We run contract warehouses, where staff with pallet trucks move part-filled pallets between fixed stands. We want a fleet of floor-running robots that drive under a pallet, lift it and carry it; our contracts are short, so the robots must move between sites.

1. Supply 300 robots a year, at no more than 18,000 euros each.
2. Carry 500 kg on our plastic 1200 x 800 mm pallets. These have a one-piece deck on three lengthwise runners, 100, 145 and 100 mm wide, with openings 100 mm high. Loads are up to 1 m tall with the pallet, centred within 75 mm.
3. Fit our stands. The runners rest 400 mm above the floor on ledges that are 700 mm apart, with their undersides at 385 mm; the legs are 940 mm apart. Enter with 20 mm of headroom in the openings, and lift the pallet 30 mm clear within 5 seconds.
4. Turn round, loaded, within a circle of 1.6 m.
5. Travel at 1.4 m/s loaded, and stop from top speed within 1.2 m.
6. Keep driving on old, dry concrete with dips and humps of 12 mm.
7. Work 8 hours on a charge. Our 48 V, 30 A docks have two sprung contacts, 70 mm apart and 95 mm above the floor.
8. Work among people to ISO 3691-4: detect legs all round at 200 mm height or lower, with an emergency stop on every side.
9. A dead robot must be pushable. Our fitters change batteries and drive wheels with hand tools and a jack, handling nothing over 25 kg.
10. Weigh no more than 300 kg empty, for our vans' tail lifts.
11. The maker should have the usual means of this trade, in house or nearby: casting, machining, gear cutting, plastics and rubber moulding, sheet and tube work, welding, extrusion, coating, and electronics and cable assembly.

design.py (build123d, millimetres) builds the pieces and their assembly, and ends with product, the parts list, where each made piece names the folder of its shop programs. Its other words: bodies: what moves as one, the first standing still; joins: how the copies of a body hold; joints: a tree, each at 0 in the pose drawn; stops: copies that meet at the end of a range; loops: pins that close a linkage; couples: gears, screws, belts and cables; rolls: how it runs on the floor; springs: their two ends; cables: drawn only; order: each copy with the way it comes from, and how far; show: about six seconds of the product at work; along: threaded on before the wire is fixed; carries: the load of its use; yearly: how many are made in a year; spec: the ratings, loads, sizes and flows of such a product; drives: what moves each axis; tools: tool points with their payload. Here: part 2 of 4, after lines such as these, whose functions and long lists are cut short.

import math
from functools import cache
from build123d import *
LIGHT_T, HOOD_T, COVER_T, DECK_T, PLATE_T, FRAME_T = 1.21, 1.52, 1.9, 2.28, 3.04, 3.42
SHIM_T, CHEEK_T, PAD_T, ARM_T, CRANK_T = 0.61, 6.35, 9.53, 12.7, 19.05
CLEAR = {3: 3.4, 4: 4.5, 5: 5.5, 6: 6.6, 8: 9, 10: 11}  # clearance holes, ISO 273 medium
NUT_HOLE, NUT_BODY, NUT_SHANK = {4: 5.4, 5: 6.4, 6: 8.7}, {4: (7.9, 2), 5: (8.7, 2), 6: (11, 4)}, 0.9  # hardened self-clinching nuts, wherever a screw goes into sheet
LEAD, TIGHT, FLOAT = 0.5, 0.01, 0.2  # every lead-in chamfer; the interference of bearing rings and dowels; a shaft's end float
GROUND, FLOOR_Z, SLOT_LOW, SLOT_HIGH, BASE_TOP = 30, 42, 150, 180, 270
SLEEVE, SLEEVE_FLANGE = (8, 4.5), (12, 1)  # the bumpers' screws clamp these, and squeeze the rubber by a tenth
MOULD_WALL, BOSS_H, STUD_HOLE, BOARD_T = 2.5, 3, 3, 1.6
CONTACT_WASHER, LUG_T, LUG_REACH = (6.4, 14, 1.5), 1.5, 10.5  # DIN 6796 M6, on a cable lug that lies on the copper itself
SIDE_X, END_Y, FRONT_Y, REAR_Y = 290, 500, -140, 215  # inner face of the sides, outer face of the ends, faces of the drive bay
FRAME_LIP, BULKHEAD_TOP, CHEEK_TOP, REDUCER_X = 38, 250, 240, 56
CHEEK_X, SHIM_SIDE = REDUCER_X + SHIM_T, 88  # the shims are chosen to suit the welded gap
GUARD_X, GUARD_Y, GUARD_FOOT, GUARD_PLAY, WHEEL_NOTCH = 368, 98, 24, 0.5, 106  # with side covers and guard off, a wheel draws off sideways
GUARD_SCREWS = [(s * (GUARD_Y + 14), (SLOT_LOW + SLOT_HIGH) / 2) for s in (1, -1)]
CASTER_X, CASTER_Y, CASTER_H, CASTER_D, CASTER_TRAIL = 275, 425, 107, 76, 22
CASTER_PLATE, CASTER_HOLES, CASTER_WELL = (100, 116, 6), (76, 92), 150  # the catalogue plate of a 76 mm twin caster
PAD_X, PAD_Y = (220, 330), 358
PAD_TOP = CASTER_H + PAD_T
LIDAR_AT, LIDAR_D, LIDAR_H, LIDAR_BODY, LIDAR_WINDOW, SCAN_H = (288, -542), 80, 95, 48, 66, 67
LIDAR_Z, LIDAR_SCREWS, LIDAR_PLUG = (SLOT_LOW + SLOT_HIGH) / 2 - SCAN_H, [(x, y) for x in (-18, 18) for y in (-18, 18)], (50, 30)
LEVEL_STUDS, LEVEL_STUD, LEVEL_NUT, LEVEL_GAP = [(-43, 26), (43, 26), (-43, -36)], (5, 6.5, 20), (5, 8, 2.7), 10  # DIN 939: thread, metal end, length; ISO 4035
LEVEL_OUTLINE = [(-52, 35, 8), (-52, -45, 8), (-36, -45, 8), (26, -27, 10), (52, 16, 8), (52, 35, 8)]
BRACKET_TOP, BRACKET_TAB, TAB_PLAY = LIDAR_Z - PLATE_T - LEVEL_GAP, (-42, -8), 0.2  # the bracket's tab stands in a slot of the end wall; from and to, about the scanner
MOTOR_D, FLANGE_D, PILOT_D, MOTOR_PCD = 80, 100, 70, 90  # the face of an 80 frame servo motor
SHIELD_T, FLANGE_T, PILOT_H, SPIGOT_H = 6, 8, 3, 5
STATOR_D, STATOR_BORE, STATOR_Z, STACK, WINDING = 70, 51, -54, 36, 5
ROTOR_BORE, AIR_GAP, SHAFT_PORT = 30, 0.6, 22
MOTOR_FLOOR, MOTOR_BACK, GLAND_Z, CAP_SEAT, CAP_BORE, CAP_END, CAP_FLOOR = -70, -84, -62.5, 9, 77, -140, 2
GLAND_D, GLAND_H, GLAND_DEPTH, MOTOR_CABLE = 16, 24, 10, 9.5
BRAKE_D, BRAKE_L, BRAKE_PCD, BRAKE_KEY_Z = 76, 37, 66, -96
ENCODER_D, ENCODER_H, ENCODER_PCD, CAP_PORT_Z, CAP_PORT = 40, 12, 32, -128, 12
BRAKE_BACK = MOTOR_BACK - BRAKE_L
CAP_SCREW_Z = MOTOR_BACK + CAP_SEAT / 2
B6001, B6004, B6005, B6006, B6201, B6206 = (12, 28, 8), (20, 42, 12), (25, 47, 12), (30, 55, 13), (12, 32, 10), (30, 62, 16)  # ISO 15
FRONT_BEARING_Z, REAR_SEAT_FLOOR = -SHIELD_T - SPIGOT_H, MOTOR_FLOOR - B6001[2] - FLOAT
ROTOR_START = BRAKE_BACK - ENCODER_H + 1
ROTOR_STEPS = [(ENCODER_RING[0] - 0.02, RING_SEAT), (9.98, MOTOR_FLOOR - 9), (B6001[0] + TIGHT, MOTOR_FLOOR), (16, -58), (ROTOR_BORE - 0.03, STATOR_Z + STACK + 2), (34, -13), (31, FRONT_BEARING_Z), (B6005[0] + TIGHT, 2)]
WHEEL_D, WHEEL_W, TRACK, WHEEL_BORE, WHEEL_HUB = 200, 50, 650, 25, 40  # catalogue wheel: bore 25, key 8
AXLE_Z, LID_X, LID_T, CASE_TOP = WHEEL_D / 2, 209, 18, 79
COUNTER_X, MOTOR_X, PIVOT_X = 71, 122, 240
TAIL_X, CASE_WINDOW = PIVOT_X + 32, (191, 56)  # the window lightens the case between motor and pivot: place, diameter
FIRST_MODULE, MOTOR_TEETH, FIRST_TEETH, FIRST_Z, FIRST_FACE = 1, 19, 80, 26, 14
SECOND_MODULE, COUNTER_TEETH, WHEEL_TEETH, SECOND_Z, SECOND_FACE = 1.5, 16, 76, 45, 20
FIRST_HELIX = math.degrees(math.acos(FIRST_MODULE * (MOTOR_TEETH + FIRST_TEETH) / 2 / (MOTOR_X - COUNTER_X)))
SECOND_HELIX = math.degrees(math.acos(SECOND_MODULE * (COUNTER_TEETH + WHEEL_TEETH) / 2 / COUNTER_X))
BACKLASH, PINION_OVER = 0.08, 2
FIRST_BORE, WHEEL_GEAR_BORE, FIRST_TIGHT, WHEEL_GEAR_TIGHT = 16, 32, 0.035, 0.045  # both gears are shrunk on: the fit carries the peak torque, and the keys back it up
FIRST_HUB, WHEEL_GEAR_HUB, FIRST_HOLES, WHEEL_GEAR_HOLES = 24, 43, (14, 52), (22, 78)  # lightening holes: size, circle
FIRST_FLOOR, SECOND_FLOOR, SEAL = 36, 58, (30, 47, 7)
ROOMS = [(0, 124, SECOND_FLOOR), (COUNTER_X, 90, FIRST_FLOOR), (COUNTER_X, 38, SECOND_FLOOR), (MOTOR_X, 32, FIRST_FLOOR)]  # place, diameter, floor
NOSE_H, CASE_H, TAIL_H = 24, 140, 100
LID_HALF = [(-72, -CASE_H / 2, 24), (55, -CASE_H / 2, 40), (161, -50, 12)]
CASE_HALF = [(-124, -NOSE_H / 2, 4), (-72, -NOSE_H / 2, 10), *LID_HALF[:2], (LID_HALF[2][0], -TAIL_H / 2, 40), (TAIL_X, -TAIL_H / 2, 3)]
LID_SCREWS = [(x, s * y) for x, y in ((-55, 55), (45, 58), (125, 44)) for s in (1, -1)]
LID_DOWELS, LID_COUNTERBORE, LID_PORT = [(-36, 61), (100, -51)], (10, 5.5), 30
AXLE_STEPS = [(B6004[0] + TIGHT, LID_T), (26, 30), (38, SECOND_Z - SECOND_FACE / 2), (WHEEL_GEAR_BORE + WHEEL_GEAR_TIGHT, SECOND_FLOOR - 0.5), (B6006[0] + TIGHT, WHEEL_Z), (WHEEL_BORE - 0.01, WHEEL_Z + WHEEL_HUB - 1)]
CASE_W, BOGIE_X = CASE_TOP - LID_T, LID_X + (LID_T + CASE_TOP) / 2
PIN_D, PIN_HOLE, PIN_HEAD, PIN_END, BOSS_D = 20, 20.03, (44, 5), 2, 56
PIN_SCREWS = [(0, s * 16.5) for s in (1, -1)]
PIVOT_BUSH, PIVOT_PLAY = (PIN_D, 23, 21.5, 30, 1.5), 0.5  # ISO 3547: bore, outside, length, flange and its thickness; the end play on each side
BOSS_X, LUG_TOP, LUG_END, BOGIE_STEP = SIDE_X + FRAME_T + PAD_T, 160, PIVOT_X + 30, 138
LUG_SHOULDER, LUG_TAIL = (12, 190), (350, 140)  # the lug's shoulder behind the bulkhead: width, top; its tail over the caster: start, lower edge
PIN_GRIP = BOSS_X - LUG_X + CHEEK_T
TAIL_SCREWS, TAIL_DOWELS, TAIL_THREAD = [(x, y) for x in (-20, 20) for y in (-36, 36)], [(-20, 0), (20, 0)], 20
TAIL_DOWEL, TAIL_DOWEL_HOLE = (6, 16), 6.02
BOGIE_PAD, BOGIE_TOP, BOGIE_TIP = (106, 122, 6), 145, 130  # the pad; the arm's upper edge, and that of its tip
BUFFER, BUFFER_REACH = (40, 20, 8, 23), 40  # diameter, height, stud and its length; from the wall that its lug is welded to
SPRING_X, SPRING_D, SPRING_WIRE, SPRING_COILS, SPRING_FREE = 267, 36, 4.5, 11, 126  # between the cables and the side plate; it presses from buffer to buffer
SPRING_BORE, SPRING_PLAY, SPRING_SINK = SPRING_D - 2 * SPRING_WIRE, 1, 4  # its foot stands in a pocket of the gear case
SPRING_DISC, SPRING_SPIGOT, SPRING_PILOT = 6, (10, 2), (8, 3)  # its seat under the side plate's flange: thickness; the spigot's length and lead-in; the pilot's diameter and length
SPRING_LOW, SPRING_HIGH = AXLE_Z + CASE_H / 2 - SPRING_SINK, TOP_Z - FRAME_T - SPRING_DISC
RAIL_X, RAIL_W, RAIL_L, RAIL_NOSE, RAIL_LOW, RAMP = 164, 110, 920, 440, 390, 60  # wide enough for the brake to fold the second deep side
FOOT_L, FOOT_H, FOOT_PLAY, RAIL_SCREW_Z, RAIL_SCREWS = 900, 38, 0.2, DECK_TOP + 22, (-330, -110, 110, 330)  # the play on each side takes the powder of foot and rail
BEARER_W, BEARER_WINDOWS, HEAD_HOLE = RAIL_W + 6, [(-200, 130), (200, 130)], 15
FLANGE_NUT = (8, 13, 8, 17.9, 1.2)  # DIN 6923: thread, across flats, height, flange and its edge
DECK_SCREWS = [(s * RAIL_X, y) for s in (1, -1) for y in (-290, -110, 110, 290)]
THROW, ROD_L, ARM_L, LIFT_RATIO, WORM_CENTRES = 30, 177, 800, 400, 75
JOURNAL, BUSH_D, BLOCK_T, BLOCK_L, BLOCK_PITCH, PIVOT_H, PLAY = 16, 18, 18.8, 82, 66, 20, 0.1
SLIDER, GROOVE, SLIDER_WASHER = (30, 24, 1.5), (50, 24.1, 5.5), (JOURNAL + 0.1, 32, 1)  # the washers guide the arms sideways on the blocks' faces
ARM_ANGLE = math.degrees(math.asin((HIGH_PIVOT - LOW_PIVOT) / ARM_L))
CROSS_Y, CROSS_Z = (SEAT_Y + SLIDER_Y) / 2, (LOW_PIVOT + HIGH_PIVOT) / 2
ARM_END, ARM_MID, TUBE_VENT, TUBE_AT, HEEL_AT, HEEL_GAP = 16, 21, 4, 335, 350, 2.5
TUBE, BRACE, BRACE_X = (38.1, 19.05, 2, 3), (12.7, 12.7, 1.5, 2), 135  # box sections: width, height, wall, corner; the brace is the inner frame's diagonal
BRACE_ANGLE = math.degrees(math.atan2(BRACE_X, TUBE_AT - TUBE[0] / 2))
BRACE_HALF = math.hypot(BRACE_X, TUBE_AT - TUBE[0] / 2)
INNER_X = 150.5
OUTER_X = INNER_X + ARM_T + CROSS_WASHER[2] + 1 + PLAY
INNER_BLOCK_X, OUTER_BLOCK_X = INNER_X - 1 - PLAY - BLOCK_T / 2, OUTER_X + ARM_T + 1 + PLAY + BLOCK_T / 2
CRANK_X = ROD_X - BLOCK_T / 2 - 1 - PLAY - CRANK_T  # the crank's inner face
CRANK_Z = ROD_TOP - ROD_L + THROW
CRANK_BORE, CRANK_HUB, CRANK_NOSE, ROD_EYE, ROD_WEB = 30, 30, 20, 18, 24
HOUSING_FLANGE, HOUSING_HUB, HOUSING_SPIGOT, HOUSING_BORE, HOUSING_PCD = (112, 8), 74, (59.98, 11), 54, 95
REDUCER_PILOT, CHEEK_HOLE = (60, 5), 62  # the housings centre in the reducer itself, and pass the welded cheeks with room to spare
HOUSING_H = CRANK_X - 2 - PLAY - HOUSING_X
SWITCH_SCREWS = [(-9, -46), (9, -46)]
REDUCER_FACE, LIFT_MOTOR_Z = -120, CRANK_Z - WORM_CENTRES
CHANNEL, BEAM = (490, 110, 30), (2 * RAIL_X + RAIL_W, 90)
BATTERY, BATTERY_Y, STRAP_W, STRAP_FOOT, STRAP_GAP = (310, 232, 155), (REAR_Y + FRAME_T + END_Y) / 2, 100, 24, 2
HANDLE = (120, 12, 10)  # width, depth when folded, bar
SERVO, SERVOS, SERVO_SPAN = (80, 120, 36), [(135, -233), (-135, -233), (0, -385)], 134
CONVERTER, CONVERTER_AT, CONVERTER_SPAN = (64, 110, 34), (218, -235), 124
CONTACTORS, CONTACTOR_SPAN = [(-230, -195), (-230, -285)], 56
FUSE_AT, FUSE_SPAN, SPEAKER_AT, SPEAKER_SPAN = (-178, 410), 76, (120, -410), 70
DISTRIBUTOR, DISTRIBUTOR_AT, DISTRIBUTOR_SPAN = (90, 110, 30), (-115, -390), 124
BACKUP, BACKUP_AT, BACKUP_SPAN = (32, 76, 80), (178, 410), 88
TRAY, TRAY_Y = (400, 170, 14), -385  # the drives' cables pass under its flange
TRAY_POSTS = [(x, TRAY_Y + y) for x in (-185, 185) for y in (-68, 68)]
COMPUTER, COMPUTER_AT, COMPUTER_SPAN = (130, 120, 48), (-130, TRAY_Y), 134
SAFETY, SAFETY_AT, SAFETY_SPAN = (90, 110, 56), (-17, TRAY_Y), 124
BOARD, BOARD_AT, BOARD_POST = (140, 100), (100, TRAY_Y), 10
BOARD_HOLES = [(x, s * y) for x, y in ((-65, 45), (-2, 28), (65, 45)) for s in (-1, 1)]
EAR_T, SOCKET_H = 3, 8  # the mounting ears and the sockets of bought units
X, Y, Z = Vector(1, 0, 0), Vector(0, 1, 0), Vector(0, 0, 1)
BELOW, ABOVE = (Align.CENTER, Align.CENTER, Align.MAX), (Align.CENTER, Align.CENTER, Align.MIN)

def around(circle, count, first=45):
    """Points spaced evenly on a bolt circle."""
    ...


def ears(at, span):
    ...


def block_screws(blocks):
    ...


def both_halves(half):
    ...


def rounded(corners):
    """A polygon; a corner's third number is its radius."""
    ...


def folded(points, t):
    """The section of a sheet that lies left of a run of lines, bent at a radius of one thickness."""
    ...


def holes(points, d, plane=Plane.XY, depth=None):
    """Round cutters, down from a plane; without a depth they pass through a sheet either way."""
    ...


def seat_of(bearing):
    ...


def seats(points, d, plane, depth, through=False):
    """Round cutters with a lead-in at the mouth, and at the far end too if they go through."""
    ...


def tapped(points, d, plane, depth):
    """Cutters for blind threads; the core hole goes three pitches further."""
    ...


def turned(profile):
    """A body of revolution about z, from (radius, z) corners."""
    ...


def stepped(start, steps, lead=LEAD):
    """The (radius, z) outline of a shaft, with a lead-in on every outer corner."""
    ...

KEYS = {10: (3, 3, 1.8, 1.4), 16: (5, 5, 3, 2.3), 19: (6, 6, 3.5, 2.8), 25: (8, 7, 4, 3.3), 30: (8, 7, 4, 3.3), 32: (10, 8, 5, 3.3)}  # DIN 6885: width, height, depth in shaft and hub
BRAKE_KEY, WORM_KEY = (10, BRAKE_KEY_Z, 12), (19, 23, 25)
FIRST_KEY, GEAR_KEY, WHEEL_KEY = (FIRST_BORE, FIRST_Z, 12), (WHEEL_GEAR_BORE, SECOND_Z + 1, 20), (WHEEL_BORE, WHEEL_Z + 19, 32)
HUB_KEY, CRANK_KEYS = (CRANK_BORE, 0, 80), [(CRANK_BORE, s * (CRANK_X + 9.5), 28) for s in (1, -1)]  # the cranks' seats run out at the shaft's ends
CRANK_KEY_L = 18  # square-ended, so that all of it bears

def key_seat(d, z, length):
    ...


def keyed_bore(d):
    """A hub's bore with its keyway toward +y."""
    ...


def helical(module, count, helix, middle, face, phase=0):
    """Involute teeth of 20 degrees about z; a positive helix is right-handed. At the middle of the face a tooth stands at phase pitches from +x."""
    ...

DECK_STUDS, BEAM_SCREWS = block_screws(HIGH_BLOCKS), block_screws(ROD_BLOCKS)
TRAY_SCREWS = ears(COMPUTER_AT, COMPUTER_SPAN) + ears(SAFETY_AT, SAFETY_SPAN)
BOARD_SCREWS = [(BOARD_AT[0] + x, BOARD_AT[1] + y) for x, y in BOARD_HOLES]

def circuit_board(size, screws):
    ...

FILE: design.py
def make_lift_cheek():
    with BuildPart() as part:
        with BuildSketch(Plane.YZ):
            with Locations((FRONT_Y, FLOOR_Z)):
                Rectangle(REAR_Y - FRONT_Y, CHEEK_TOP - FLOOR_Z, align=Align.MIN)
            with Locations((0, CRANK_Z)):
                Circle(CHEEK_HOLE / 2, mode=Mode.SUBTRACT)
                with Locations(*around(HOUSING_PCD, 4)):
                    Circle(CLEAR[10] / 2, mode=Mode.SUBTRACT)
            with Locations((135, (FLOOR_Z + CHEEK_TOP) / 2)):
                RectangleRounded(90, 110, 25, mode=Mode.SUBTRACT)
        extrude(amount=CHEEK_T / 2, both=True)
    return part.part


def make_caster_pad():
    """The front right pad, about its middle plane; turned over, it is the left one."""
    with BuildPart() as part:
        with BuildSketch():
            add(rounded([(PAD_X[0], -PAD_Y, 8), (PAD_X[0], FRAME_T - END_Y), (PAD_X[1], FRAME_T - END_Y, 3), (PAD_X[1], -PAD_Y, 8)]))
            with Locations((CASTER_X, -CASTER_Y)), GridLocations(*CASTER_HOLES, 2, 2):
                Circle(5, mode=Mode.SUBTRACT)
        extrude(amount=PAD_T / 2, both=True)
    return part.part


def make_pivot_lug():
    """The inner cheek of a bogie's fork: it stands on the floor plate, against the edge of the bulkhead.
    A side force on the wheel pulls it lengthwise, and its tail carries that to the end wall."""
    front, back, end = REAR_Y - 6, REAR_Y + FRAME_T, END_Y - FRAME_T
    (width, top), (start, low) = LUG_SHOULDER, LUG_TAIL
    with BuildPart() as part:
        with BuildSketch(Plane.YZ):
            add(rounded([(front, FLOOR_Z), (LUG_END, FLOOR_Z), (LUG_END, AXLE_Z, 30), (start, low, 30), (end, low), (end, LUG_TOP),
                         (start, LUG_TOP, 30), (back + width, top, 6), (back, top), (back, LUG_TOP), (front, LUG_TOP, 3)]))
            with Locations((PIVOT_X, AXLE_Z)):
                Circle(PIN_HOLE / 2, mode=Mode.SUBTRACT)
        extrude(amount=CHEEK_T / 2, both=True)
    return part.part


def make_pivot_boss():
    """It thickens the side plate round the pin, and takes the screws of the pin's head."""
    with BuildPart() as part:
        with BuildSketch():
            RectangleRounded(BOSS_D, BOSS_D, 15)
            Circle(PIN_HOLE / 2, mode=Mode.SUBTRACT)
            with Locations(*PIN_SCREWS):
                Circle(2.5, mode=Mode.SUBTRACT)
        extrude(amount=-PAD_T)
    return part.part


def make_buffer_lug():
    """About its buffer's stud; it is welded into the corner of the side plate and a cross wall."""
    out, back = SIDE_X - BOGIE_X, -BUFFER_REACH
    with BuildPart() as part:
        with BuildSketch():
            add(rounded([(-40, back), (out - 6, back), (out, back + 6), (out, BUFFER[0] / 2), (-22, BUFFER[0] / 2, 16)]))
            Circle(BUFFER[2] / 2, mode=Mode.SUBTRACT)
        extrude(amount=PAD_T / 2, both=True)
    return part.part


def make_wheel_guard():
    """It slides into the scan slot round the wheel, and is screwed to the side plate."""
    t, out, foot = COVER_T, GUARD_X - SIDE_X - FRAME_T, GUARD_Y + GUARD_FOOT
    with BuildPart() as part:
        extrude(folded([(t, -foot), (t, -GUARD_Y), (out, -GUARD_Y), (out, GUARD_Y), (t, GUARD_Y), (t, foot)], t), (SLOT_HIGH - SLOT_LOW) / 2 - GUARD_PLAY, both=True)
        add(holes([(y, 0) for y, _ in GUARD_SCREWS], CLEAR[4], Plane.YZ), mode=Mode.SUBTRACT)
    return part.part


def channel(size, t):
    """A channel along x, its back at z = 0 and its legs down."""
    length, width, depth = size
    with BuildPart() as part:
        with BuildSketch(Plane.YZ):
            add(folded([(width / 2, -depth), (width / 2, 0), (-width / 2, 0), (-width / 2, -depth)], t))
        extrude(amount=length / 2, both=True)
    return part.part


def make_top_channel():
    """It stiffens the top plate under the scissors' feet."""
    with BuildPart() as part:
        add(channel(CHANNEL, PLATE_T))
        add(holes(block_screws([(s * x, 0) for s in (1, -1) for x in (INNER_BLOCK_X, OUTER_BLOCK_X)]), CLEAR[8]), mode=Mode.SUBTRACT)
    return part.part


def make_deck_beam():
    """It carries the rods' thrust out under the rails."""
    with BuildPart() as part:
        with BuildSketch():
            RectangleRounded(*BEAM, 6)
            with Locations(*BEAM_SCREWS):
                Circle(CLEAR[8] / 2, mode=Mode.SUBTRACT)
        extrude(amount=-PAD_T)
    return part.part


def make_deck_bearer():
    """The right one, about its middle plane; turned over, it is the left one. Welded to the beam, the two are the frame
    that holds all six blocks in their places before the deck goes on, and while it is off."""
    with BuildPart() as part:
        with BuildSketch():
            with Locations((RAIL_X, 0)):
                RectangleRounded(BEARER_W, FOOT_L, 8)
            for y, length in BEARER_WINDOWS:
                with Locations((RAIL_X, y)):
                    RectangleRounded(BEARER_W - 44, length, 15, mode=Mode.SUBTRACT)
            for points, d in ((DECK_STUDS + BEAM_SCREWS, CLEAR[8]), (DECK_SCREWS, NUT_HOLE[6])):
                with Locations(*(p for p in points if p[0] > 0)):
                    Circle(d / 2, mode=Mode.SUBTRACT)
        extrude(amount=PLATE_T / 2, both=True)
    return part.part


def make_lidar_bracket():
    """A shelf about its scanner's axis, with its top at z = 0; it is tabbed into the end wall and welded."""
    (left, back, _), wall, edge = LEVEL_OUTLINE[0], -END_Y - LIDAR_AT[1], SIDE_X - LIDAR_AT[0]
    (near, far), tip = BRACKET_TAB, wall + FRAME_T - 0.5
    with BuildPart() as part:
        with BuildSketch():
            add(rounded([*LEVEL_OUTLINE[1:], (edge + 12, back, 6), (edge, wall), (far, wall), (far, tip), (near, tip), (near, wall), (left, wall)]))
            with Locations(*LEVEL_STUDS):
                Circle(LEVEL_STUD[0] / 2, mode=Mode.SUBTRACT)
        extrude(amount=-CHEEK_T)
    return part.part


def make_levelling_plate():
    """It is screwed under its scanner, with its top at z = 0."""
    with BuildPart() as part:
        with BuildSketch():
            add(rounded(LEVEL_OUTLINE))
            for points, d in ((LEVEL_STUDS, CLEAR[5]), (LIDAR_SCREWS, CLEAR[4])):
                with Locations(*points):
                    Circle(d / 2, mode=Mode.SUBTRACT)
        extrude(amount=-PLATE_T)
    return part.part


def make_battery_strap():
    """A hoop that the battery slides under."""
    half, top = BATTERY[0] / 2 + STRAP_GAP, BATTERY[2] + STRAP_GAP
    with BuildPart() as part:
        with BuildSketch(Plane.XZ):
            add(folded([(-half - STRAP_FOOT, 0), (-half, 0), (-half, top), (half, top), (half, 0), (half + STRAP_FOOT, 0)], COVER_T))
        extrude(amount=STRAP_W / 2, both=True)
    return part.part


def make_electronics_tray():
    with BuildPart() as part:
        add(channel(TRAY, DECK_T))
        for points, d in ((TRAY_POSTS, CLEAR[6]), (TRAY_SCREWS, NUT_HOLE[4]), (BOARD_SCREWS, CLEAR[3])):
            add(holes([(x, y - TRAY_Y) for x, y in points], d), mode=Mode.SUBTRACT)
    return part.part


def make_controller_board():
    return circuit_board(BOARD, BOARD_HOLES)


# Motor

def radial(angle, z, radius):
    """The plane that touches a cylinder about z at this angle."""
    return Plane(Rot(0, 0, angle) * Location((radius, 0, z), (0, 90, 0)))


def motor_housing_outline():
    front, back, bore, seat, spigot = -SHIELD_T, -SHIELD_T - FLANGE_T, STATOR_D / 2 + 0.025, seat_of(B6001) / 2, CAP_BORE / 2 - 0.05
    return [(bore + LEAD, front), (FLANGE_D / 2 - LEAD, front), (FLANGE_D / 2, front - LEAD), (FLANGE_D / 2, back), (MOTOR_D / 2, back), (MOTOR_D / 2, MOTOR_BACK + CAP_SEAT),
            (spigot, MOTOR_BACK + CAP_SEAT), (spigot, MOTOR_BACK + LEAD), (spigot - LEAD, MOTOR_BACK), (SHAFT_PORT / 2, MOTOR_BACK), (SHAFT_PORT / 2, REAR_SEAT_FLOOR), (seat, REAR_SEAT_FLOOR),
            (seat, MOTOR_FLOOR - LEAD), (seat + LEAD, MOTOR_FLOOR), (bore - 1.3, MOTOR_FLOOR), (bore - 1.3, STATOR_Z), (bore, STATOR_Z), (bore, front - LEAD)]


def motor_shield_outline():
    pilot, spigot, seat, floor = PILOT_D / 2 - 0.02, STATOR_D / 2, seat_of(B6005) / 2, FRONT_BEARING_Z + B6005[2]
    return [(20, PILOT_H), (pilot - LEAD, PILOT_H), (pilot, PILOT_H - LEAD), (pilot, 0), (FLANGE_D / 2, 0), (FLANGE_D / 2, -SHIELD_T), (spigot, -SHIELD_T), (spigot, FRONT_BEARING_Z + LEAD),
            (spigot - LEAD, FRONT_BEARING_Z), (seat + LEAD, FRONT_BEARING_Z), (seat, FRONT_BEARING_Z + LEAD), (seat, floor), (20, floor)]


def motor_cap_outline():
    mouth, floor = MOTOR_BACK + CAP_SEAT, CAP_END + CAP_FLOOR
    return [(0, CAP_END), (MOTOR_D / 2 - 1, CAP_END), (MOTOR_D / 2, CAP_END + 1), (MOTOR_D / 2, mouth), (CAP_BORE / 2 + LEAD, mouth), (CAP_BORE / 2, mouth - LEAD), (CAP_BORE / 2, floor), (0, floor)]


MOTOR_SCREWS, BRAKE_SCREWS, BRAKE_THREAD, CAP_THREAD = around(MOTOR_PCD, 4), around(BRAKE_PCD, 3, 30), 9.5, 6
GLAND_FACE, PORT_FACE = radial(90, GLAND_Z, MOTOR_D / 2), radial(90, CAP_PORT_Z, MOTOR_D / 2)
SPIGOT_FACES, CAP_FACES = ([radial(angle, CAP_SCREW_Z, d / 2) for angle in (0, 180)] for d in (CAP_BORE, MOTOR_D))


def make_motor_housing():
    with BuildPart() as part:
        add(turned(motor_housing_outline()))
        add(holes(MOTOR_SCREWS, CLEAR[5], Plane.XY.offset(-SHIELD_T), FLANGE_T), mode=Mode.SUBTRACT)
        add(tapped([(x, -y) for x, y in BRAKE_SCREWS], 4, Plane((0, 0, MOTOR_BACK), x_dir=X, z_dir=-Z), BRAKE_THREAD), mode=Mode.SUBTRACT)
        add(holes([(0, 0)], GLAND_D, GLAND_FACE, GLAND_DEPTH), mode=Mode.SUBTRACT)
        for face in SPIGOT_FACES:
            add(tapped([(0, 0)], 3, face, CAP_THREAD), mode=Mode.SUBTRACT)
    return part.part


def make_motor_shield():
    with BuildPart() as part:
        add(turned(motor_shield_outline()))
        add(holes(MOTOR_SCREWS, CLEAR[5]), mode=Mode.SUBTRACT)
    return part.part


def make_motor_cap():
    with BuildPart() as part:
        add(turned(motor_cap_outline()))
        add(holes([(0, 0)], CAP_PORT, PORT_FACE, 5), mode=Mode.SUBTRACT)
        for face in CAP_FACES:
            add(holes([(0, 0)], CLEAR[3], face, 5), mode=Mode.SUBTRACT)
    return part.part


PINION_FACE, COUNTER_FACE = FIRST_FACE + PINION_OVER, SECOND_FACE + PINION_OVER
PINION_STEPS = [*ROTOR_STEPS, (16.5, FIRST_Z - PINION_FACE / 2)]  # the neck lets the hob run out
WORM_STEPS = [*ROTOR_STEPS, (WORM_KEY[0] - 0.01, 38)]
COUNTER_START, AXLE_START = LID_T - B6201[2], LID_T - B6004[2]
COUNTER_STEPS = [(B6201[0] + TIGHT, LID_T + 0.3), (FIRST_BORE + FIRST_TIGHT, SECOND_Z - COUNTER_FACE / 2), (17, SECOND_FLOOR), (B6201[0] + TIGHT, SECOND_FLOOR + B6201[2])]


def make_drive_rotor_shaft():
    with BuildPart() as part:
        add(turned(stepped(ROTOR_START, [*ROTOR_STEPS, (PINION_STEPS[-1][0], FIRST_Z)])))
        add(helical(FIRST_MODULE, MOTOR_TEETH, FIRST_HELIX, FIRST_Z, PINION_FACE))
        add(key_seat(*BRAKE_KEY), mode=Mode.SUBTRACT)
    return part.part


def make_lift_rotor_shaft():
    with BuildPart() as part:
        add(turned(stepped(ROTOR_START, WORM_STEPS)))
        for key in (BRAKE_KEY, WORM_KEY):
            add(key_seat(*key), mode=Mode.SUBTRACT)
    return part.part

# Wheel drive

# Bearing and bush seats of the case: place, diameter, mouth, floor
CASE_SEATS = [(0, seat_of(B6006), SECOND_FLOOR, SECOND_FLOOR + B6006[2]), (COUNTER_X, seat_of(B6201), SECOND_FLOOR, SECOND_FLOOR + B6201[2]), (PIVOT_X, PIVOT_BUSH[1], LID_T, CASE_TOP)]
LID_SEATS, RELIEF = [(x, (bore, d, width + FLOAT)) for x, (bore, d, width) in ((0, B6004), (COUNTER_X, B6201))], 7  # the relief clears the inner rings
LID_MOTOR_SCREWS = [(MOTOR_X + x, y) for x, y in MOTOR_SCREWS]
CASE_THREAD, DOWEL_DEPTH, PILOT_DEPTH = 14.5, 9, PILOT_H + 0.5
TAIL_FACE = Plane((TAIL_X, 0, BOGIE_X - LID_X), x_dir=-Z, z_dir=X)
SPRING_FACES = [Plane((0, s * CASE_H / 2, SPRING_X - LID_X), x_dir=X, z_dir=s * Y) for s in (1, -1)]  # one is on top in the right bogie, the other in the left
under = lambda z: Plane((0, 0, z), x_dir=X, z_dir=-Z)
flipped = lambda points: [(x, -y) for x, y in points]


def make_gear_case():
    """The gear case is also the front half of the bogie: the buffer's nose at one end, the pivot and the arm's face at the other. Left and right are alike.
    It is packed with grease, and its lid is bedded in flange sealant."""
    with BuildPart() as part:
        with BuildSketch(Plane.XY.offset(LID_T)):
            add(rounded(both_halves(CASE_HALF)))
        extrude(amount=CASE_TOP - LID_T)
        for x, d, floor in (*ROOMS, (COUNTER_X, B6201[1] - RELIEF, SECOND_FLOOR + B6201[2] + 1)):
            add(holes([(x, 0)], d, Plane.XY.offset(floor), floor), mode=Mode.SUBTRACT)
        for x, d, mouth, floor in CASE_SEATS:
            add(seats([(x, 0)], d, under(mouth), floor - mouth, floor == CASE_TOP), mode=Mode.SUBTRACT)
        add(seats([(0, 0)], SEAL[1], Plane.XY.offset(CASE_TOP), CASE_TOP - SECOND_FLOOR), mode=Mode.SUBTRACT)
        add(holes([(CASE_WINDOW[0], 0)], CASE_WINDOW[1], Plane.XY.offset(CASE_TOP), CASE_W), mode=Mode.SUBTRACT)
        add(tapped(flipped(LID_SCREWS), 5, under(LID_T), CASE_THREAD), mode=Mode.SUBTRACT)
        add(seats(flipped(LID_DOWELS), 4 - TIGHT, under(LID_T), DOWEL_DEPTH), mode=Mode.SUBTRACT)
        for face in SPRING_FACES:
            add(seats([(0, 0)], SPRING_D + SPRING_PLAY, face, SPRING_SINK), mode=Mode.SUBTRACT)
        add(tapped(TAIL_SCREWS, 8, TAIL_FACE, TAIL_THREAD), mode=Mode.SUBTRACT)
        r = (TAIL_DOWEL[0] - TIGHT) / 2
        add([TAIL_FACE * Pos(*p) * turned([(0, 0), (r, 0), (r, -DOWEL_DEPTH), (0, -DOWEL_DEPTH - 0.6 * r)]) for p in TAIL_DOWELS], mode=Mode.SUBTRACT)
    return part.part


def make_gear_lid():
    face = Plane.XY.offset(LID_T)
    with BuildPart() as part:
        with BuildSketch():
            add(rounded(both_halves(LID_HALF)))
        extrude(amount=LID_T)
        for x, (_, d, width) in LID_SEATS:
            add(seats([(x, 0)], d - TIGHT, face, width), mode=Mode.SUBTRACT)
            add(holes([(x, 0)], d - RELIEF, face, width + 1), mode=Mode.SUBTRACT)
        add(holes([(MOTOR_X, 0)], LID_PORT, face, LID_T), mode=Mode.SUBTRACT)
        add(seats([(MOTOR_X, 0)], PILOT_D, under(0), PILOT_DEPTH), mode=Mode.SUBTRACT)
        add(holes(LID_MOTOR_SCREWS, 5, face, LID_T), mode=Mode.SUBTRACT)
        add(holes(LID_SCREWS, CLEAR[5], face, LID_T), mode=Mode.SUBTRACT)
        add(holes(flipped(LID_SCREWS), LID_COUNTERBORE[0], under(0), LID_COUNTERBORE[1]), mode=Mode.SUBTRACT)
        add(seats(LID_DOWELS, 4.02, face, DOWEL_DEPTH), mode=Mode.SUBTRACT)
    return part.part


def gear(teeth, bore, hub, low, high, lightening):
    with BuildPart() as part:
        add(teeth)
        with Locations((0, 0, low)):
            Cylinder(hub / 2, high - low, align=ABOVE)
        add(seats([(0, 0)], bore, Plane.XY.offset(high), high - low, True), mode=Mode.SUBTRACT)
        extrude(keyed_bore(bore), high, mode=Mode.SUBTRACT)
        add(holes(around(lightening[1], 6, 0), lightening[0], Plane.XY.offset(high), high), mode=Mode.SUBTRACT)
    return part.part


FIRST_BLANK = (FIRST_BORE, FIRST_HUB, LID_T, SECOND_Z - COUNTER_FACE / 2, FIRST_HOLES)
WHEEL_BLANK = (WHEEL_GEAR_BORE, WHEEL_GEAR_HUB, SECOND_Z - SECOND_FACE / 2, SECOND_FLOOR, WHEEL_GEAR_HOLES)
AXLE_THREAD = 19


def make_first_gear():
    return gear(helical(FIRST_MODULE, FIRST_TEETH, -FIRST_HELIX, FIRST_Z, FIRST_FACE), *FIRST_BLANK)


def make_wheel_gear():
    return gear(helical(SECOND_MODULE, WHEEL_TEETH, SECOND_HELIX, SECOND_Z, SECOND_FACE), *WHEEL_BLANK)


def make_countershaft():
    with BuildPart() as part:
        add(turned(stepped(COUNTER_START, COUNTER_STEPS)))
        add(helical(SECOND_MODULE, COUNTER_TEETH, -SECOND_HELIX, SECOND_Z, COUNTER_FACE, 0.5))
        add(key_seat(*FIRST_KEY), mode=Mode.SUBTRACT)
    return part.part


def make_wheel_shaft():
    with BuildPart() as part:
        add(turned(stepped(AXLE_START, AXLE_STEPS)))
        add(tapped([(0, 0)], 8, Plane.XY.offset(AXLE_STEPS[-1][1]), AXLE_THREAD), mode=Mode.SUBTRACT)
        for key in (GEAR_KEY, WHEEL_KEY):
            add(key_seat(*key), mode=Mode.SUBTRACT)
    return part.part


PIN_STEPS = [(PIN_D - 0.02, 0), PIN_HEAD]
SHAFT_STEPS = [(CRANK_BORE - 0.02, CRANK_X + CRANK_T - 0.5)]


def make_pivot_pin():
    with BuildPart() as part:
        add(turned(stepped(-PIN_GRIP - PIN_END, PIN_STEPS)))
        add(holes(PIN_SCREWS, CLEAR[5]), mode=Mode.SUBTRACT)
    return part.part


def make_bogie_flange():
    """It is dowelled and screwed to the gear case's tail."""
    with BuildPart() as part:
        with BuildSketch():
            RectangleRounded(CASE_W, TAIL_H, 4)
            for points, d in ((TAIL_SCREWS, CLEAR[8]), (TAIL_DOWELS, TAIL_DOWEL_HOLE)):
                with Locations(*points):
                    Circle(d / 2, mode=Mode.SUBTRACT)
        extrude(amount=ARM_T)
    return part.part


def make_bogie_arm():
    """The web from the flange out over the caster's pad."""
    root, pad, tip = TAIL_X + ARM_T, CASTER_Y - BOGIE_PAD[1] / 2, CASTER_Y + BOGIE_PAD[1] / 2 - 5
    with BuildPart() as part:
        with BuildSketch(Plane.YZ):
            add(rounded([(root, 2 * AXLE_Z - BOGIE_TOP), (pad, CASTER_H), (pad, PAD_TOP), (tip, PAD_TOP), (tip, BOGIE_TIP), (CASTER_Y, BOGIE_TIP, 30), (CASTER_Y - 40, BOGIE_TOP, 30), (root, BOGIE_TOP)]))
        extrude(amount=ARM_T / 2, both=True)
    return part.part


def make_bogie_pad():
    with BuildPart() as part:
        with BuildSketch():
            RectangleRounded(*BOGIE_PAD)
            with GridLocations(*CASTER_HOLES, 2, 2):
                Circle(5, mode=Mode.SUBTRACT)
        extrude(amount=PAD_T)
    return part.part


def make_bogie_spring():
    """A compression spring with closed and ground ends, at its length on a level floor."""
    with BuildPart() as part:
        with BuildSketch():
            Circle(SPRING_D / 2)
            Circle(SPRING_BORE / 2, mode=Mode.SUBTRACT)
        extrude(amount=SPRING_HIGH - SPRING_LOW)
    return part.part


def spring_seat_outline():
    disc, spigot, pilot, top, (length, tip) = (SPRING_D + SPRING_PLAY) / 2, (SPRING_BORE - SPRING_PLAY) / 2, SPRING_PILOT[0] / 2, SPRING_DISC + SPRING_PILOT[1], SPRING_SPIGOT
    return [(0, -length), (spigot - tip, -length), (spigot, tip - length), (spigot, 0), (disc - LEAD, 0), (disc, LEAD), (disc, SPRING_DISC), (pilot, SPRING_DISC), (pilot, top - LEAD), (pilot - LEAD, top), (0, top)]


def make_spring_seat():
    """The spring bears on z = 0, round the spigot. The pilot locates the seat in the side plate's flange, under which it is welded."""
    return turned(spring_seat_outline())


# Lift mechanism

def bearing_housing_outline():
    (flange_d, flange_t), (spigot_d, spigot_h), seat, floor = HOUSING_FLANGE, HOUSING_SPIGOT, seat_of(B6206) / 2, HOUSING_H - B6206[2]
    return [(HOUSING_BORE / 2, -spigot_h), (spigot_d / 2 - LEAD, -spigot_h), (spigot_d / 2, LEAD - spigot_h), (spigot_d / 2, 0), (flange_d / 2, 0), (flange_d / 2, flange_t), (HOUSING_HUB / 2, flange_t),
            (HOUSING_HUB / 2, HOUSING_H - LEAD), (HOUSING_HUB / 2 - LEAD, HOUSING_H), (seat + LEAD, HOUSING_H), (seat, HOUSING_H - LEAD), (seat, floor), (HOUSING_BORE / 2, floor)]


def make_bearing_housing():
    with BuildPart() as part:
        add(turned(bearing_housing_outline()))
        add(holes(around(HOUSING_PCD, 4), CLEAR[8]), mode=Mode.SUBTRACT)
        add(holes(SWITCH_SCREWS, 3), mode=Mode.SUBTRACT)
    return part.part


def make_reducer_shim():
    with BuildPart() as part:
        with BuildSketch():
            RectangleRounded(SHIM_SIDE, SHIM_SIDE, 8)
            Circle(CHEEK_HOLE / 2, mode=Mode.SUBTRACT)
            with Locations(*around(HOUSING_PCD, 4)):
                Circle(CLEAR[8] / 2, mode=Mode.SUBTRACT)
        extrude(amount=SHIM_T)
    return part.part


def make_crankshaft():
    with BuildPart() as part:
        add(turned(stepped(-SHAFT_STEPS[0][1], SHAFT_STEPS)))
        for key in (HUB_KEY, *CRANK_KEYS):
            add(key_seat(*key), mode=Mode.SUBTRACT)
    return part.part


def crank_outline():
    lean = math.acos((CRANK_HUB - CRANK_NOSE) / THROW)
    flank = [(r * math.sin(lean), y - r * math.cos(lean)) for y, r in ((0, CRANK_HUB), (-THROW, CRANK_NOSE))]
    with BuildSketch() as outline:
        Circle(CRANK_HUB)
        with Locations((0, -THROW)):
            Circle(CRANK_NOSE)
        add(rounded([*flank, *((-x, y) for x, y in reversed(flank))]))
    return outline.sketch


def make_crank():
    with BuildPart() as part:
        with BuildSketch():
            add(crank_outline())
            add(keyed_bore(CRANK_BORE), mode=Mode.SUBTRACT)
            with Locations((0, -THROW)):
                Circle(6, mode=Mode.SUBTRACT)
        extrude(amount=CRANK_T / 2, both=True)
        add(seats([(0, 0)], CRANK_BORE, Plane.XY.offset(CRANK_T / 2), CRANK_T, True), mode=Mode.SUBTRACT)
        add(holes([(0, 0)], 8, Plane.XZ.offset(-CRANK_BORE / 2), CRANK_HUB), mode=Mode.SUBTRACT)  # set screw, on the key
    return part.part


BLOCK_FACE, BLOCK_FOOT = Plane.XY.offset(BLOCK_T / 2), Plane.XZ.offset(PIVOT_H)
ROD_EYES, BLOCK_SCREW_HOLES, BLOCK_THREAD = [(s * ROD_L / 2, 0) for s in (1, -1)], [(s * BLOCK_PITCH / 2, 0) for s in (1, -1)], 19
SLIDER_T, SLIDER_BORE = BLOCK_T, JOURNAL + 0.03


def rod_outline():
    with BuildSketch() as outline:
        Rectangle(ROD_L, ROD_WEB)
        with Locations(*ROD_EYES):
            Circle(ROD_EYE)
        fillet([v for v in outline.vertices() if abs(abs(v.Y) - ROD_WEB / 2) < 0.01], 20)
    return outline.sketch


def make_lift_rod():
    with BuildPart() as part:
        extrude(rod_outline(), BLOCK_T / 2, both=True)
        add(seats(ROD_EYES, BUSH_D, BLOCK_FACE, BLOCK_T, True), mode=Mode.SUBTRACT)
    return part.part


SEAT_OUTLINE = [(-BLOCK_L / 2, -PIVOT_H, 1), (BLOCK_L / 2, -PIVOT_H, 1), (BLOCK_L / 2, 0, 2), (23, 0, 8), (13, 17, 10), (-13, 17, 10), (-23, 0, 8), (-BLOCK_L / 2, 0, 2)]
GROOVE_OUTLINE = both_halves(SEAT_OUTLINE[:2])


def pivot_block(eye):
    """A block about its pivot, with two M8 holes through its foot."""
    with BuildPart() as part:
        extrude(rounded(SEAT_OUTLINE), BLOCK_T / 2, both=True)
        add(eye, mode=Mode.SUBTRACT)
        add(holes(BLOCK_SCREW_HOLES, 8, BLOCK_FOOT, PIVOT_H), mode=Mode.SUBTRACT)
    return part.part


def make_seat_block():
    return pivot_block(seats([(0, 0)], BUSH_D, BLOCK_FACE, BLOCK_T, True))


def make_rod_block():
    return pivot_block(holes([(0, 0)], 12))


def make_groove_block():
    with BuildPart() as part:
        with BuildSketch():
            add(rounded(GROOVE_OUTLINE))
            RectangleRounded(*GROOVE, mode=Mode.SUBTRACT)
        extrude(amount=BLOCK_T / 2, both=True)
        add(tapped(BLOCK_SCREW_HOLES, 8, BLOCK_FOOT, BLOCK_THREAD), mode=Mode.SUBTRACT)
    return part.part


def make_slider():
    with BuildPart() as part:
        with BuildSketch():
            RectangleRounded(*SLIDER)
        extrude(amount=SLIDER_T / 2, both=True)
        add(seats([(0, 0)], SLIDER_BORE, Plane.XY.offset(SLIDER_T / 2), SLIDER_T, True), mode=Mode.SUBTRACT)
    return part.part


def scissor_arm(middle, heel):
    """An arm along x, about its middle pin. Heels near the high end of the outer arms carry the deck while the rods are unpinned; at work they stay clear."""
    end = ARM_L / 2 + ARM_END
    with BuildPart() as part:
        with BuildSketch():
            add(rounded(both_halves([(-end, -ARM_END, 14), (0, -ARM_MID, 200), (end, -ARM_END, 14)])))
            if heel:
                drop = CROSS_Z - BASE_TOP - HEEL_GAP
                with Locations(Rot(0, 0, -ARM_ANGLE)):
                    add(rounded([(HEEL_AT - 22, 20), (HEEL_AT - 10, -drop, 4), (HEEL_AT + 10, -drop, 4), (HEEL_AT + 22, 20)]))
            with GridLocations(ARM_L, 0, 2, 1):
                Circle(6, mode=Mode.SUBTRACT)
            Circle(middle / 2, mode=Mode.SUBTRACT)
        extrude(amount=ARM_T / 2, both=True)
    return part.part


def make_inner_arm():
    return scissor_arm(12, False)


def make_outer_arm():
    return scissor_arm(BUSH_D, True)


def box_tube(section, half, mitre=0):
    """A box section along z, with a vent in one side; both ends are cut at this angle."""
    width, height, wall, corner = section
    with BuildPart() as part:
        with BuildSketch():
            RectangleRounded(width, height, corner)
            RectangleRounded(width - 2 * wall, height - 2 * wall, corner - wall, mode=Mode.SUBTRACT)
        extrude(amount=half + width, both=True)
        for s in (1, -1):
            split(bisect_by=Plane((0, 0, s * half), z_dir=s * Z.rotate(Axis.Y, -mitre)), keep=Keep.BOTTOM)
        add(holes([(0, 0)], TUBE_VENT, Plane.YZ.offset(width / 2), width / 2), mode=Mode.SUBTRACT)
    return part.part


def make_inner_tube():
    return box_tube(TUBE, INNER_X)


def make_outer_tube():
    return box_tube(TUBE, OUTER_X)


def make_scissor_brace():
    return box_tube(BRACE, BRACE_HALF, BRACE_ANGLE)


# Standard parts

@cache
def ring(bore, outside, height):
    with BuildPart() as part:
        with BuildSketch():
            Circle(outside / 2)
            Circle(bore / 2, mode=Mode.SUBTRACT)
        extrude(amount=height)
    return part.part


def with_socket(profile, across, top, depth):
    with BuildPart() as part:
        add(turned(profile))
        with BuildSketch(Plane.XY.offset(top)):
            RegularPolygon(across / 2, 6, major_radius=False)
        extrude(amount=-depth, mode=Mode.SUBTRACT)
    return part.part


def shank(d, length):
    return [(0, -length), (d / 2 - 0.4, -length), (d / 2, 0.4 - length), (d / 2, 0)]


@cache
def cap_screw(d, length):
    """ISO 4762."""
    head, key = {3: (5.5, 2.5), 4: (7, 3), 5: (8.5, 4), 6: (10, 5), 8: (13, 6), 10: (16, 8)}[d]
    return with_socket([*shank(d, length), (head / 2, 0), (head / 2, 0.9 * d), (head / 2 - 0.1 * d, d), (0, d)], key, d, 0.55 * d)


@cache
def button_screw(d, length):
    """ISO 7380."""
    head, high, key = {3: (5.7, 1.65, 2), 4: (7.6, 2.2, 2.5), 5: (9.5, 2.75, 3), 6: (10.5, 3.3, 4), 8: (14, 4.4, 5)}[d]
    return with_socket([*shank(d, length), (head / 2, 0), (head / 2, 0.15 * high), (0.42 * head, 0.55 * high), (0.62 * key, high), (0, high)], key, high, 0.6 * high)


@cache
def shoulder_screw(length):
    """ISO 7379, 16 with an M12 thread; the shoulder seats on z = 0."""
    r = JOURNAL / 2 - 0.02
    return with_socket([*shank(12, 18), (r, 0), (r, length), (12, length), (12, length + 10), (11, length + 11), (0, length + 11)], 8, length + 11, 6)


@cache
def buffer(d, height, stud, length):
    """A rubber buffer on z = 0, with its stud below."""
    return turned([*shank(stud, length), (d / 2, 0), (d / 2, height), (0, height)])


def make_cable_lug():
    """A ring lug for 6 mm2, with its barrel bent up."""
    with BuildPart() as part:
        with BuildSketch():
            Circle(CONTACT_WASHER[1] / 2)
            Rectangle(5.6, LUG_REACH, align=(Align.CENTER, Align.MIN))
            Circle(CONTACT_WASHER[0] / 2, mode=Mode.SUBTRACT)
        extrude(amount=LUG_T)
        with Locations((0, LUG_REACH)):
            Cylinder(3, 16, align=ABOVE)
    return part.part


def make_set_screw():
    return with_socket([*shank(8, 10), (0, 0)], 4, 0, 4)


@cache
def nut(d, across, height, collar=0):
    with BuildPart() as part:
        with BuildSketch():
            RegularPolygon(across / 2, 6, major_radius=False)
        extrude(amount=height)
        if collar:
            Cylinder(across / 2 - 0.5, height + collar, align=ABOVE)
        Cylinder(d / 2, height + collar, align=ABOVE, mode=Mode.SUBTRACT)
    return part.part


def make_flange_nut():
    d, across, height, flange_d, edge = FLANGE_NUT
    with BuildPart() as part:
        add(nut(d, across, height))
        add(turned([(d / 2, 0), (flange_d / 2, 0), (flange_d / 2, edge), (across / 2 - 0.5, 2 * edge), (d / 2, 2 * edge)]))
    return part.part


@cache
def stud(d, metal_end, length):
    """Its metal end lies below z = 0, and is driven home until its thread's run-out jams."""
    return turned(stepped(-metal_end, [(d, length)]))


def post_thread(d, height):
    return min(2.3 * d, height / 2)


@cache
def standoff(d, across, height):
    """A hexagon standoff, tapped at both ends."""
    with BuildPart() as part:
        with BuildSketch():
            RegularPolygon(across / 2, 6, major_radius=False)
        extrude(amount=height)
        for top in (post_thread(d, height), height):
            add(holes([(0, 0)], d, Plane.XY.offset(top), post_thread(d, height)), mode=Mode.SUBTRACT)
    return part.part


@cache
def clinch_nut(d):
    (body, height), r = NUT_BODY[d], NUT_HOLE[d] / 2
    return turned([(d / 2, -NUT_SHANK), (r, -NUT_SHANK), (r, 0), (body / 2, 0), (body / 2, height), (d / 2, height)])


def make_bumper_sleeve():
    (d, length), (flange_d, flange_t), bore = SLEEVE, SLEEVE_FLANGE, CLEAR[5] / 2
    return turned([(bore, 0), (d / 2, 0), (d / 2, length), (flange_d / 2, length), (flange_d / 2, length + flange_t), (bore, length + flange_t)])


def make_crank_key():
    """DIN 6885 B, about the middle of its underside."""
    with BuildPart() as key:
        Box(CRANK_KEY_L, *KEYS[CRANK_BORE][:2], align=ABOVE)
    return key.part


@cache
def pin(d, length):
    return turned(stepped(0, [(d, length)], 0.4))


def make_clinch_stud():
    return pin(STUD_HOLE, 12)


def race(size):
    return size[0] + 0.32 * (size[1] - size[0])


def inner_ring(size):
    r, land, width = size[0] / 2, race(size) / 2, size[2]
    return turned([(r, 0, 0.5), (land, 0), (land, width), (r, width, 0.5)])


@cache
def outer_ring(size):
    """The outer ring with balls and seals."""
    bore, outside, width = size
    a, b, c = race(size) / 2 + 0.1, (outside + bore - race(size)) / 2, outside / 2
    return turned([(a, 0.3), (b, 0.3), (b, 0), (c, 0, 0.5), (c, width, 0.5), (b, width), (b, width - 0.3), (a, width - 0.3)])


@cache
def flanged_bush(bore, outside, length, flange_d, t):
    """ISO 3547, steel-backed with a PTFE lining; the flange lies on z = 0."""
    r = bore / 2 + 0.01
    return turned([(r, t), (r, t - length), (outside / 2, t - length), (outside / 2, 0), (flange_d / 2, 0), (flange_d / 2, t)])


def lift_bush(length):
    return flanged_bush(JOURNAL, BUSH_D, length, 24, 1)


def make_shaft_seal():
    bore, outside, width = SEAL
    return turned([(outside / 2, 0), (outside / 2, width), (bore / 2 + 1, width), (bore / 2, 2), (bore / 2, 1), (bore / 2 + 3, 1), (bore / 2 + 3, width - 2), (outside / 2 - 2, width - 2), (outside / 2 - 2, 0)])


@cache
def grommet(hole, bore, panel, lip):
    r, half = hole / 2, panel / 2
    return turned([(bore / 2, -half - 2), (r + lip, -half - 2), (r + lip, -half), (r, -half), (r, half), (r + lip, half), (r + lip, half + 2), (bore / 2, half + 2)])


def make_cable_gland():
    with BuildPart() as part:
        r = GLAND_D / 2
        add(turned([(0, -5), (r, -5), (r, 6), (10, 6), (10, GLAND_H - 4), (7.5, GLAND_H), (0, GLAND_H)]))
        with BuildSketch():
            RegularPolygon(10, 6, major_radius=False)
        extrude(amount=4)
        Cylinder(5, 60, mode=Mode.SUBTRACT)
    return part.part


# Bought units of the drives

def make_stator():
    with BuildPart() as part:
        add(turned([(STATOR_BORE / 2, 0), (STATOR_D / 2, 0, 0.5), (STATOR_D / 2, STACK, 0.5), (STATOR_BORE / 2, STACK)]))
        with PolarLocations(STATOR_BORE / 2, 12):
            Box(2.4, 1.6, STACK, align=ABOVE, mode=Mode.SUBTRACT)
    return part.part


def make_winding():
    return turned([(STATOR_BORE / 2 + 1.3, 0), (STATOR_D / 2 - 2.3, 0), (STATOR_D / 2 - 2.3, WINDING, 2), (STATOR_BORE / 2 + 1.3, WINDING, 2)])


def make_rotor():
    outside = STATOR_BORE - 2 * AIR_GAP
    with BuildPart() as part:
        add(ring(ROTOR_BORE, outside, STACK + 4))
        with PolarLocations(outside / 2, 10):
            Box(6, 1, STACK + 4, align=ABOVE, mode=Mode.SUBTRACT)  # between the magnets
    return part.part


BRAKE_PLATE, BRAKE_DISC, BRAKE_HUB = 5, 5.5, (18, 14)


def make_brake():
    """Friction plate, sleeves, armature and coil; it hangs below z = 0."""
    with BuildPart() as part:
        Cylinder(BRAKE_D / 2, BRAKE_L, align=BELOW)
        with BuildSketch(Plane.XY.offset(-BRAKE_PLATE)):
            Circle(BRAKE_D / 2)
            with Locations(*BRAKE_SCREWS):
                Circle(3.5, mode=Mode.SUBTRACT)
        extrude(amount=-BRAKE_DISC - 0.3, mode=Mode.SUBTRACT)
        Cylinder(BRAKE_HUB[0] / 2 + 0.5, BRAKE_L, align=BELOW, mode=Mode.SUBTRACT)
        add(holes(BRAKE_SCREWS, 4.3, depth=BRAKE_L), mode=Mode.SUBTRACT)
        add(holes(around(ENCODER_PCD, 2, 0), 3, Plane.XY.offset(8 - BRAKE_L), 8), mode=Mode.SUBTRACT)
    return part.part


def make_brake_disc():
    with BuildPart() as part:
        with Locations((0, 0, -BRAKE_PLATE - 0.15)):
            Cylinder(BRAKE_PCD / 2 - 4.5, BRAKE_DISC, align=BELOW)
            Cylinder(BRAKE_HUB[0] / 2, BRAKE_HUB[1], align=BELOW)
        extrude(keyed_bore(BRAKE_KEY[0]), -BRAKE_L, mode=Mode.SUBTRACT)
    return part.part


def make_encoder():
    with BuildPart() as part:
        Cylinder(ENCODER_D / 2, ENCODER_H, align=BELOW)
        with Locations((0, ENCODER_D / 2 - 3, CAP_PORT_Z - BRAKE_BACK)):
            Box(14, 12, 7)  # keyed socket
        Cylinder(10.5, ENCODER_H, align=BELOW, mode=Mode.SUBTRACT)
        add(holes(around(ENCODER_PCD, 2, 0), CLEAR[3], depth=ENCODER_H), mode=Mode.SUBTRACT)
    return part.part


TREAD = 15


def make_wheel_core():
    rim, hub = WHEEL_D / 2 - TREAD, 26
    with BuildPart() as part:
        add(turned([(0, 0), (hub, 0), (hub, 12, 4), (rim - 7, 12, 4), (rim - 7, 0), (rim, 0), (rim, WHEEL_W), (rim - 7, WHEEL_W), (rim - 7, 21, 4), (hub, 21, 4), (hub, WHEEL_HUB), (0, WHEEL_HUB)]))
        extrude(keyed_bore(WHEEL_BORE), WHEEL_W, mode=Mode.SUBTRACT)
    return part.part


def make_wheel_tread():
    return turned([(WHEEL_D / 2 - TREAD, 0), (WHEEL_D / 2, 0, 5), (WHEEL_D / 2, WHEEL_W, 5), (WHEEL_D / 2 - TREAD, WHEEL_W)])


def make_caster_plate():
    with BuildPart() as part:
        with BuildSketch(Plane.XY.offset(CASTER_H)):
            RectangleRounded(*CASTER_PLATE[:2], 10)
            with GridLocations(*CASTER_HOLES, 2, 2):
                Circle(CLEAR[10] / 2, mode=Mode.SUBTRACT)
        extrude(amount=-CASTER_PLATE[2])
        with Locations((0, 0, CASTER_H)):
            Cylinder(30, 17, align=BELOW)  # the swivel's inner race
    return part.part


def make_caster_fork():
    with BuildPart() as part:
        with Locations((0, 0, CASTER_D + 5)):
            Cylinder(40, 19.5, align=ABOVE)
        with BuildSketch(Plane.YZ):
            add(rounded([(-26, CASTER_D + 5), (CASTER_TRAIL - 12, CASTER_D / 2 - 15, 10), (CASTER_TRAIL + 15, CASTER_D / 2 - 15, 10), (CASTER_TRAIL + 15, CASTER_D + 5)]))
            with Locations((CASTER_TRAIL, CASTER_D / 2)):
                Circle(7.55, mode=Mode.SUBTRACT)
        extrude(amount=6, both=True)
        with Locations((0, 0, CASTER_H)):
            Cylinder(30.05, 17, align=BELOW, mode=Mode.SUBTRACT)
    return part.part


def make_caster_wheels():
    r = CASTER_D / 2
    return turned(both_halves([(0, -29), (14, -29), (14, -26), (r - 10, -26), (r - 10, -29), (r, -29, 3), (r, -6.2, 3), (7.5, -6.2)]))


WORM_R, WORM_WHEEL_R, REDUCER_R = 20, 54.5, 86


def make_reducer_case():
    """About the output axis; the motor's face is toward -y."""
    face = Plane((0, REDUCER_FACE, -WORM_CENTRES), x_dir=X, z_dir=-Y)
    with BuildPart() as part:
        with BuildSketch(Plane.YZ):
            add(rounded([(-REDUCER_R, -WORM_CENTRES - 44, 8), (REDUCER_R, -WORM_CENTRES - 44, 8), (REDUCER_R, REDUCER_R - 6, 45), (-REDUCER_R, REDUCER_R - 6, 45)]))
        extrude(amount=REDUCER_X - 8, both=True)
        Cylinder(HOUSING_FLANGE[0] / 2 + 6, 2 * REDUCER_X, rotation=(0, 90, 0))
        add(holes([(0, 0)], FLANGE_D, face, -REDUCER_FACE - REDUCER_R + 4))
        Cylinder(WORM_WHEEL_R + 6, 60, rotation=(0, 90, 0), mode=Mode.SUBTRACT)
        Cylinder(25.05, 2 * REDUCER_X, rotation=(0, 90, 0), mode=Mode.SUBTRACT)
        add(holes([(0, 0)], 2 * WORM_R + 0.1, face, REDUCER_R - REDUCER_FACE - 10), mode=Mode.SUBTRACT)
        add(holes([(0, 0)], PILOT_D, face, PILOT_H + 0.5), mode=Mode.SUBTRACT)
        add(holes(MOTOR_SCREWS, 5, face, 14), mode=Mode.SUBTRACT)
        for side in (Plane.YZ.offset(REDUCER_X), (-Plane.YZ).offset(REDUCER_X)):
            add(holes(around(HOUSING_PCD, 4), 8, side, 20), mode=Mode.SUBTRACT)
            add(holes([(0, 0)], REDUCER_PILOT[0], side, REDUCER_PILOT[1]), mode=Mode.SUBTRACT)
    return part.part


def make_reducer_input():
    """Input sleeve, planetary stage and worm as one piece, in the motor's coordinates"""
    with BuildPart() as part:
        with Locations((0, 0, PILOT_H + 2)):
            Cylinder(WORM_R, REDUCER_R - REDUCER_FACE - 16, align=ABOVE)
        extrude(keyed_bore(WORM_KEY[0]), 42, mode=Mode.SUBTRACT)
    return part.part


def make_reducer_output():
    with BuildPart() as part:
        Cylinder(25, 2 * REDUCER_X - 1)
        Cylinder(WORM_WHEEL_R, 32)
        extrude(keyed_bore(CRANK_BORE), REDUCER_X, both=True, mode=Mode.SUBTRACT)
    return part.part


def make_end_switch():
    """A flat inductive switch that faces the crank's nose."""
    with BuildPart() as part:
        with Locations((0, SWITCH_SCREWS[0][1], 0)):
            Box(28, 14, HOUSING_H - HOUSING_FLANGE[1], align=ABOVE)
        add(holes(SWITCH_SCREWS, CLEAR[3], Plane.XY.offset(20), 20), mode=Mode.SUBTRACT)
        add(holes(SWITCH_SCREWS, 6.5, Plane.XY.offset(20), 14), mode=Mode.SUBTRACT)
    return part.part


# Bought electrics

def eared(size, span):
    """A case on z = 0 with a screw ear at each end."""
    with BuildPart() as part:
        with BuildSketch():
            RectangleRounded(min(size[0], 40), span + 12, 3)
            with Locations(*ears((0, 0), span)):
                Circle(CLEAR[4] / 2, mode=Mode.SUBTRACT)
        extrude(amount=EAR_T)
        with BuildSketch():
            RectangleRounded(*size[:2], 3)
        extrude(amount=size[2])
    return part.part


def socketed(size, span, sockets, fins=0):
    """The same, with keyed sockets (x, y, width, length) on top, and cooling fins between them."""
    with BuildPart() as part:
        add(eared(size, span))
        with BuildSketch(Plane.XY.offset(size[2])):
            for x, y, width, length in sockets:
                with Locations((x, y)):
                    Rectangle(width, length)
            if fins:
                with GridLocations(size[0] / (fins + 1), 0, fins, 1):
                    Rectangle(3, size[1] / 2)
        extrude(amount=SOCKET_H)
    return part.part


def make_servo_drive():
    return socketed(SERVO, SERVO_SPAN, [(x, y, 22, 14) for x in (-26, 0, 26) for y in (-45, 45)], 7)

def make_converter():
    return socketed(CONVERTER, CONVERTER_SPAN, [(0, y, 44, 12) for y in (-42, 42)], 5)


def make_computer():
    return socketed(COMPUTER, COMPUTER_SPAN, [(x, y, 34, 16) for x in (-42, 0, 42) for y in (-46, 46)], 11)


def make_safety_controller():
    return socketed(SAFETY, SAFETY_SPAN, [(x, y, 20, 14) for x in (-33, -11, 11, 33) for y in (-42, -20, 20, 42)])


def make_power_distributor():
    return socketed(DISTRIBUTOR, DISTRIBUTOR_SPAN, [(x, y, 18, 16) for x in (-33, -11, 11, 33) for y in (-40, 40)])


def make_backup_battery():
    return socketed(BACKUP, BACKUP_SPAN, [(0, y, 16, 12) for y in (-25, 25)])


def make_fuse_holder():
    return socketed((30, 62, 24), FUSE_SPAN, [(0, y, 14, 14) for y in (-20, 20)])


def make_contactor():
    with BuildPart() as part:
        add(eared((40, 40, 12), CONTACTOR_SPAN))
        Cylinder(19.5, 52, align=ABOVE)
        with GridLocations(0, 20, 1, 2):
            Cylinder(5, 52 + SOCKET_H, align=ABOVE)
    return part.part


def make_speaker():
    with BuildPart() as part:
        add(eared((56, 56, 4), SPEAKER_SPAN))
        Cone(27, 16, 16, align=ABOVE)
        Cylinder(16, 28, align=ABOVE)
        Cone(23, 8, 10, align=ABOVE, mode=Mode.SUBTRACT)
    return part.part


def make_battery():
    with BuildPart() as part:
        Box(*BATTERY, align=ABOVE)
        fillet(part.edges(), 5)
        with Locations((-120, 20, BATTERY[2]), (120, 20, BATTERY[2]), (120, 80, BATTERY[2])):  # power plug, CAN plug, charge plug
            Box(50, 36, 14, align=ABOVE)
        width, drop, bar = HANDLE[0], 60, HANDLE[2]
        with BuildSketch(Plane.XZ.offset(-BATTERY[1] / 2)):  # a folding handle, drawn hanging
            with Locations((0, BATTERY[2] - 50)):
                RectangleRounded(width, drop, 15)
                RectangleRounded(width - 2 * bar, drop - 2 * bar, 15 - bar, mode=Mode.SUBTRACT)
        extrude(amount=-HANDLE[1])
    return part.part


def make_lidar():
    r, window, (reach, high) = LIDAR_D / 2, LIDAR_WINDOW / 2, LIDAR_PLUG
    with BuildPart() as part:
        add(turned([(0, 0), (r, 0), (r, LIDAR_BODY, 3), (window - 5, LIDAR_BODY), (window, LIDAR_H - 10), (window, LIDAR_H, 3), (0, LIDAR_H)]))
        with Locations((-reach, 0, high)):
            Box(20, 30, 20, align=(Align.MIN, Align.CENTER, Align.CENTER))  # sockets for the safety lead and Ethernet
        add(holes(LIDAR_SCREWS, 4, Plane.XY.offset(9), 9), mode=Mode.SUBTRACT)
    return part.part
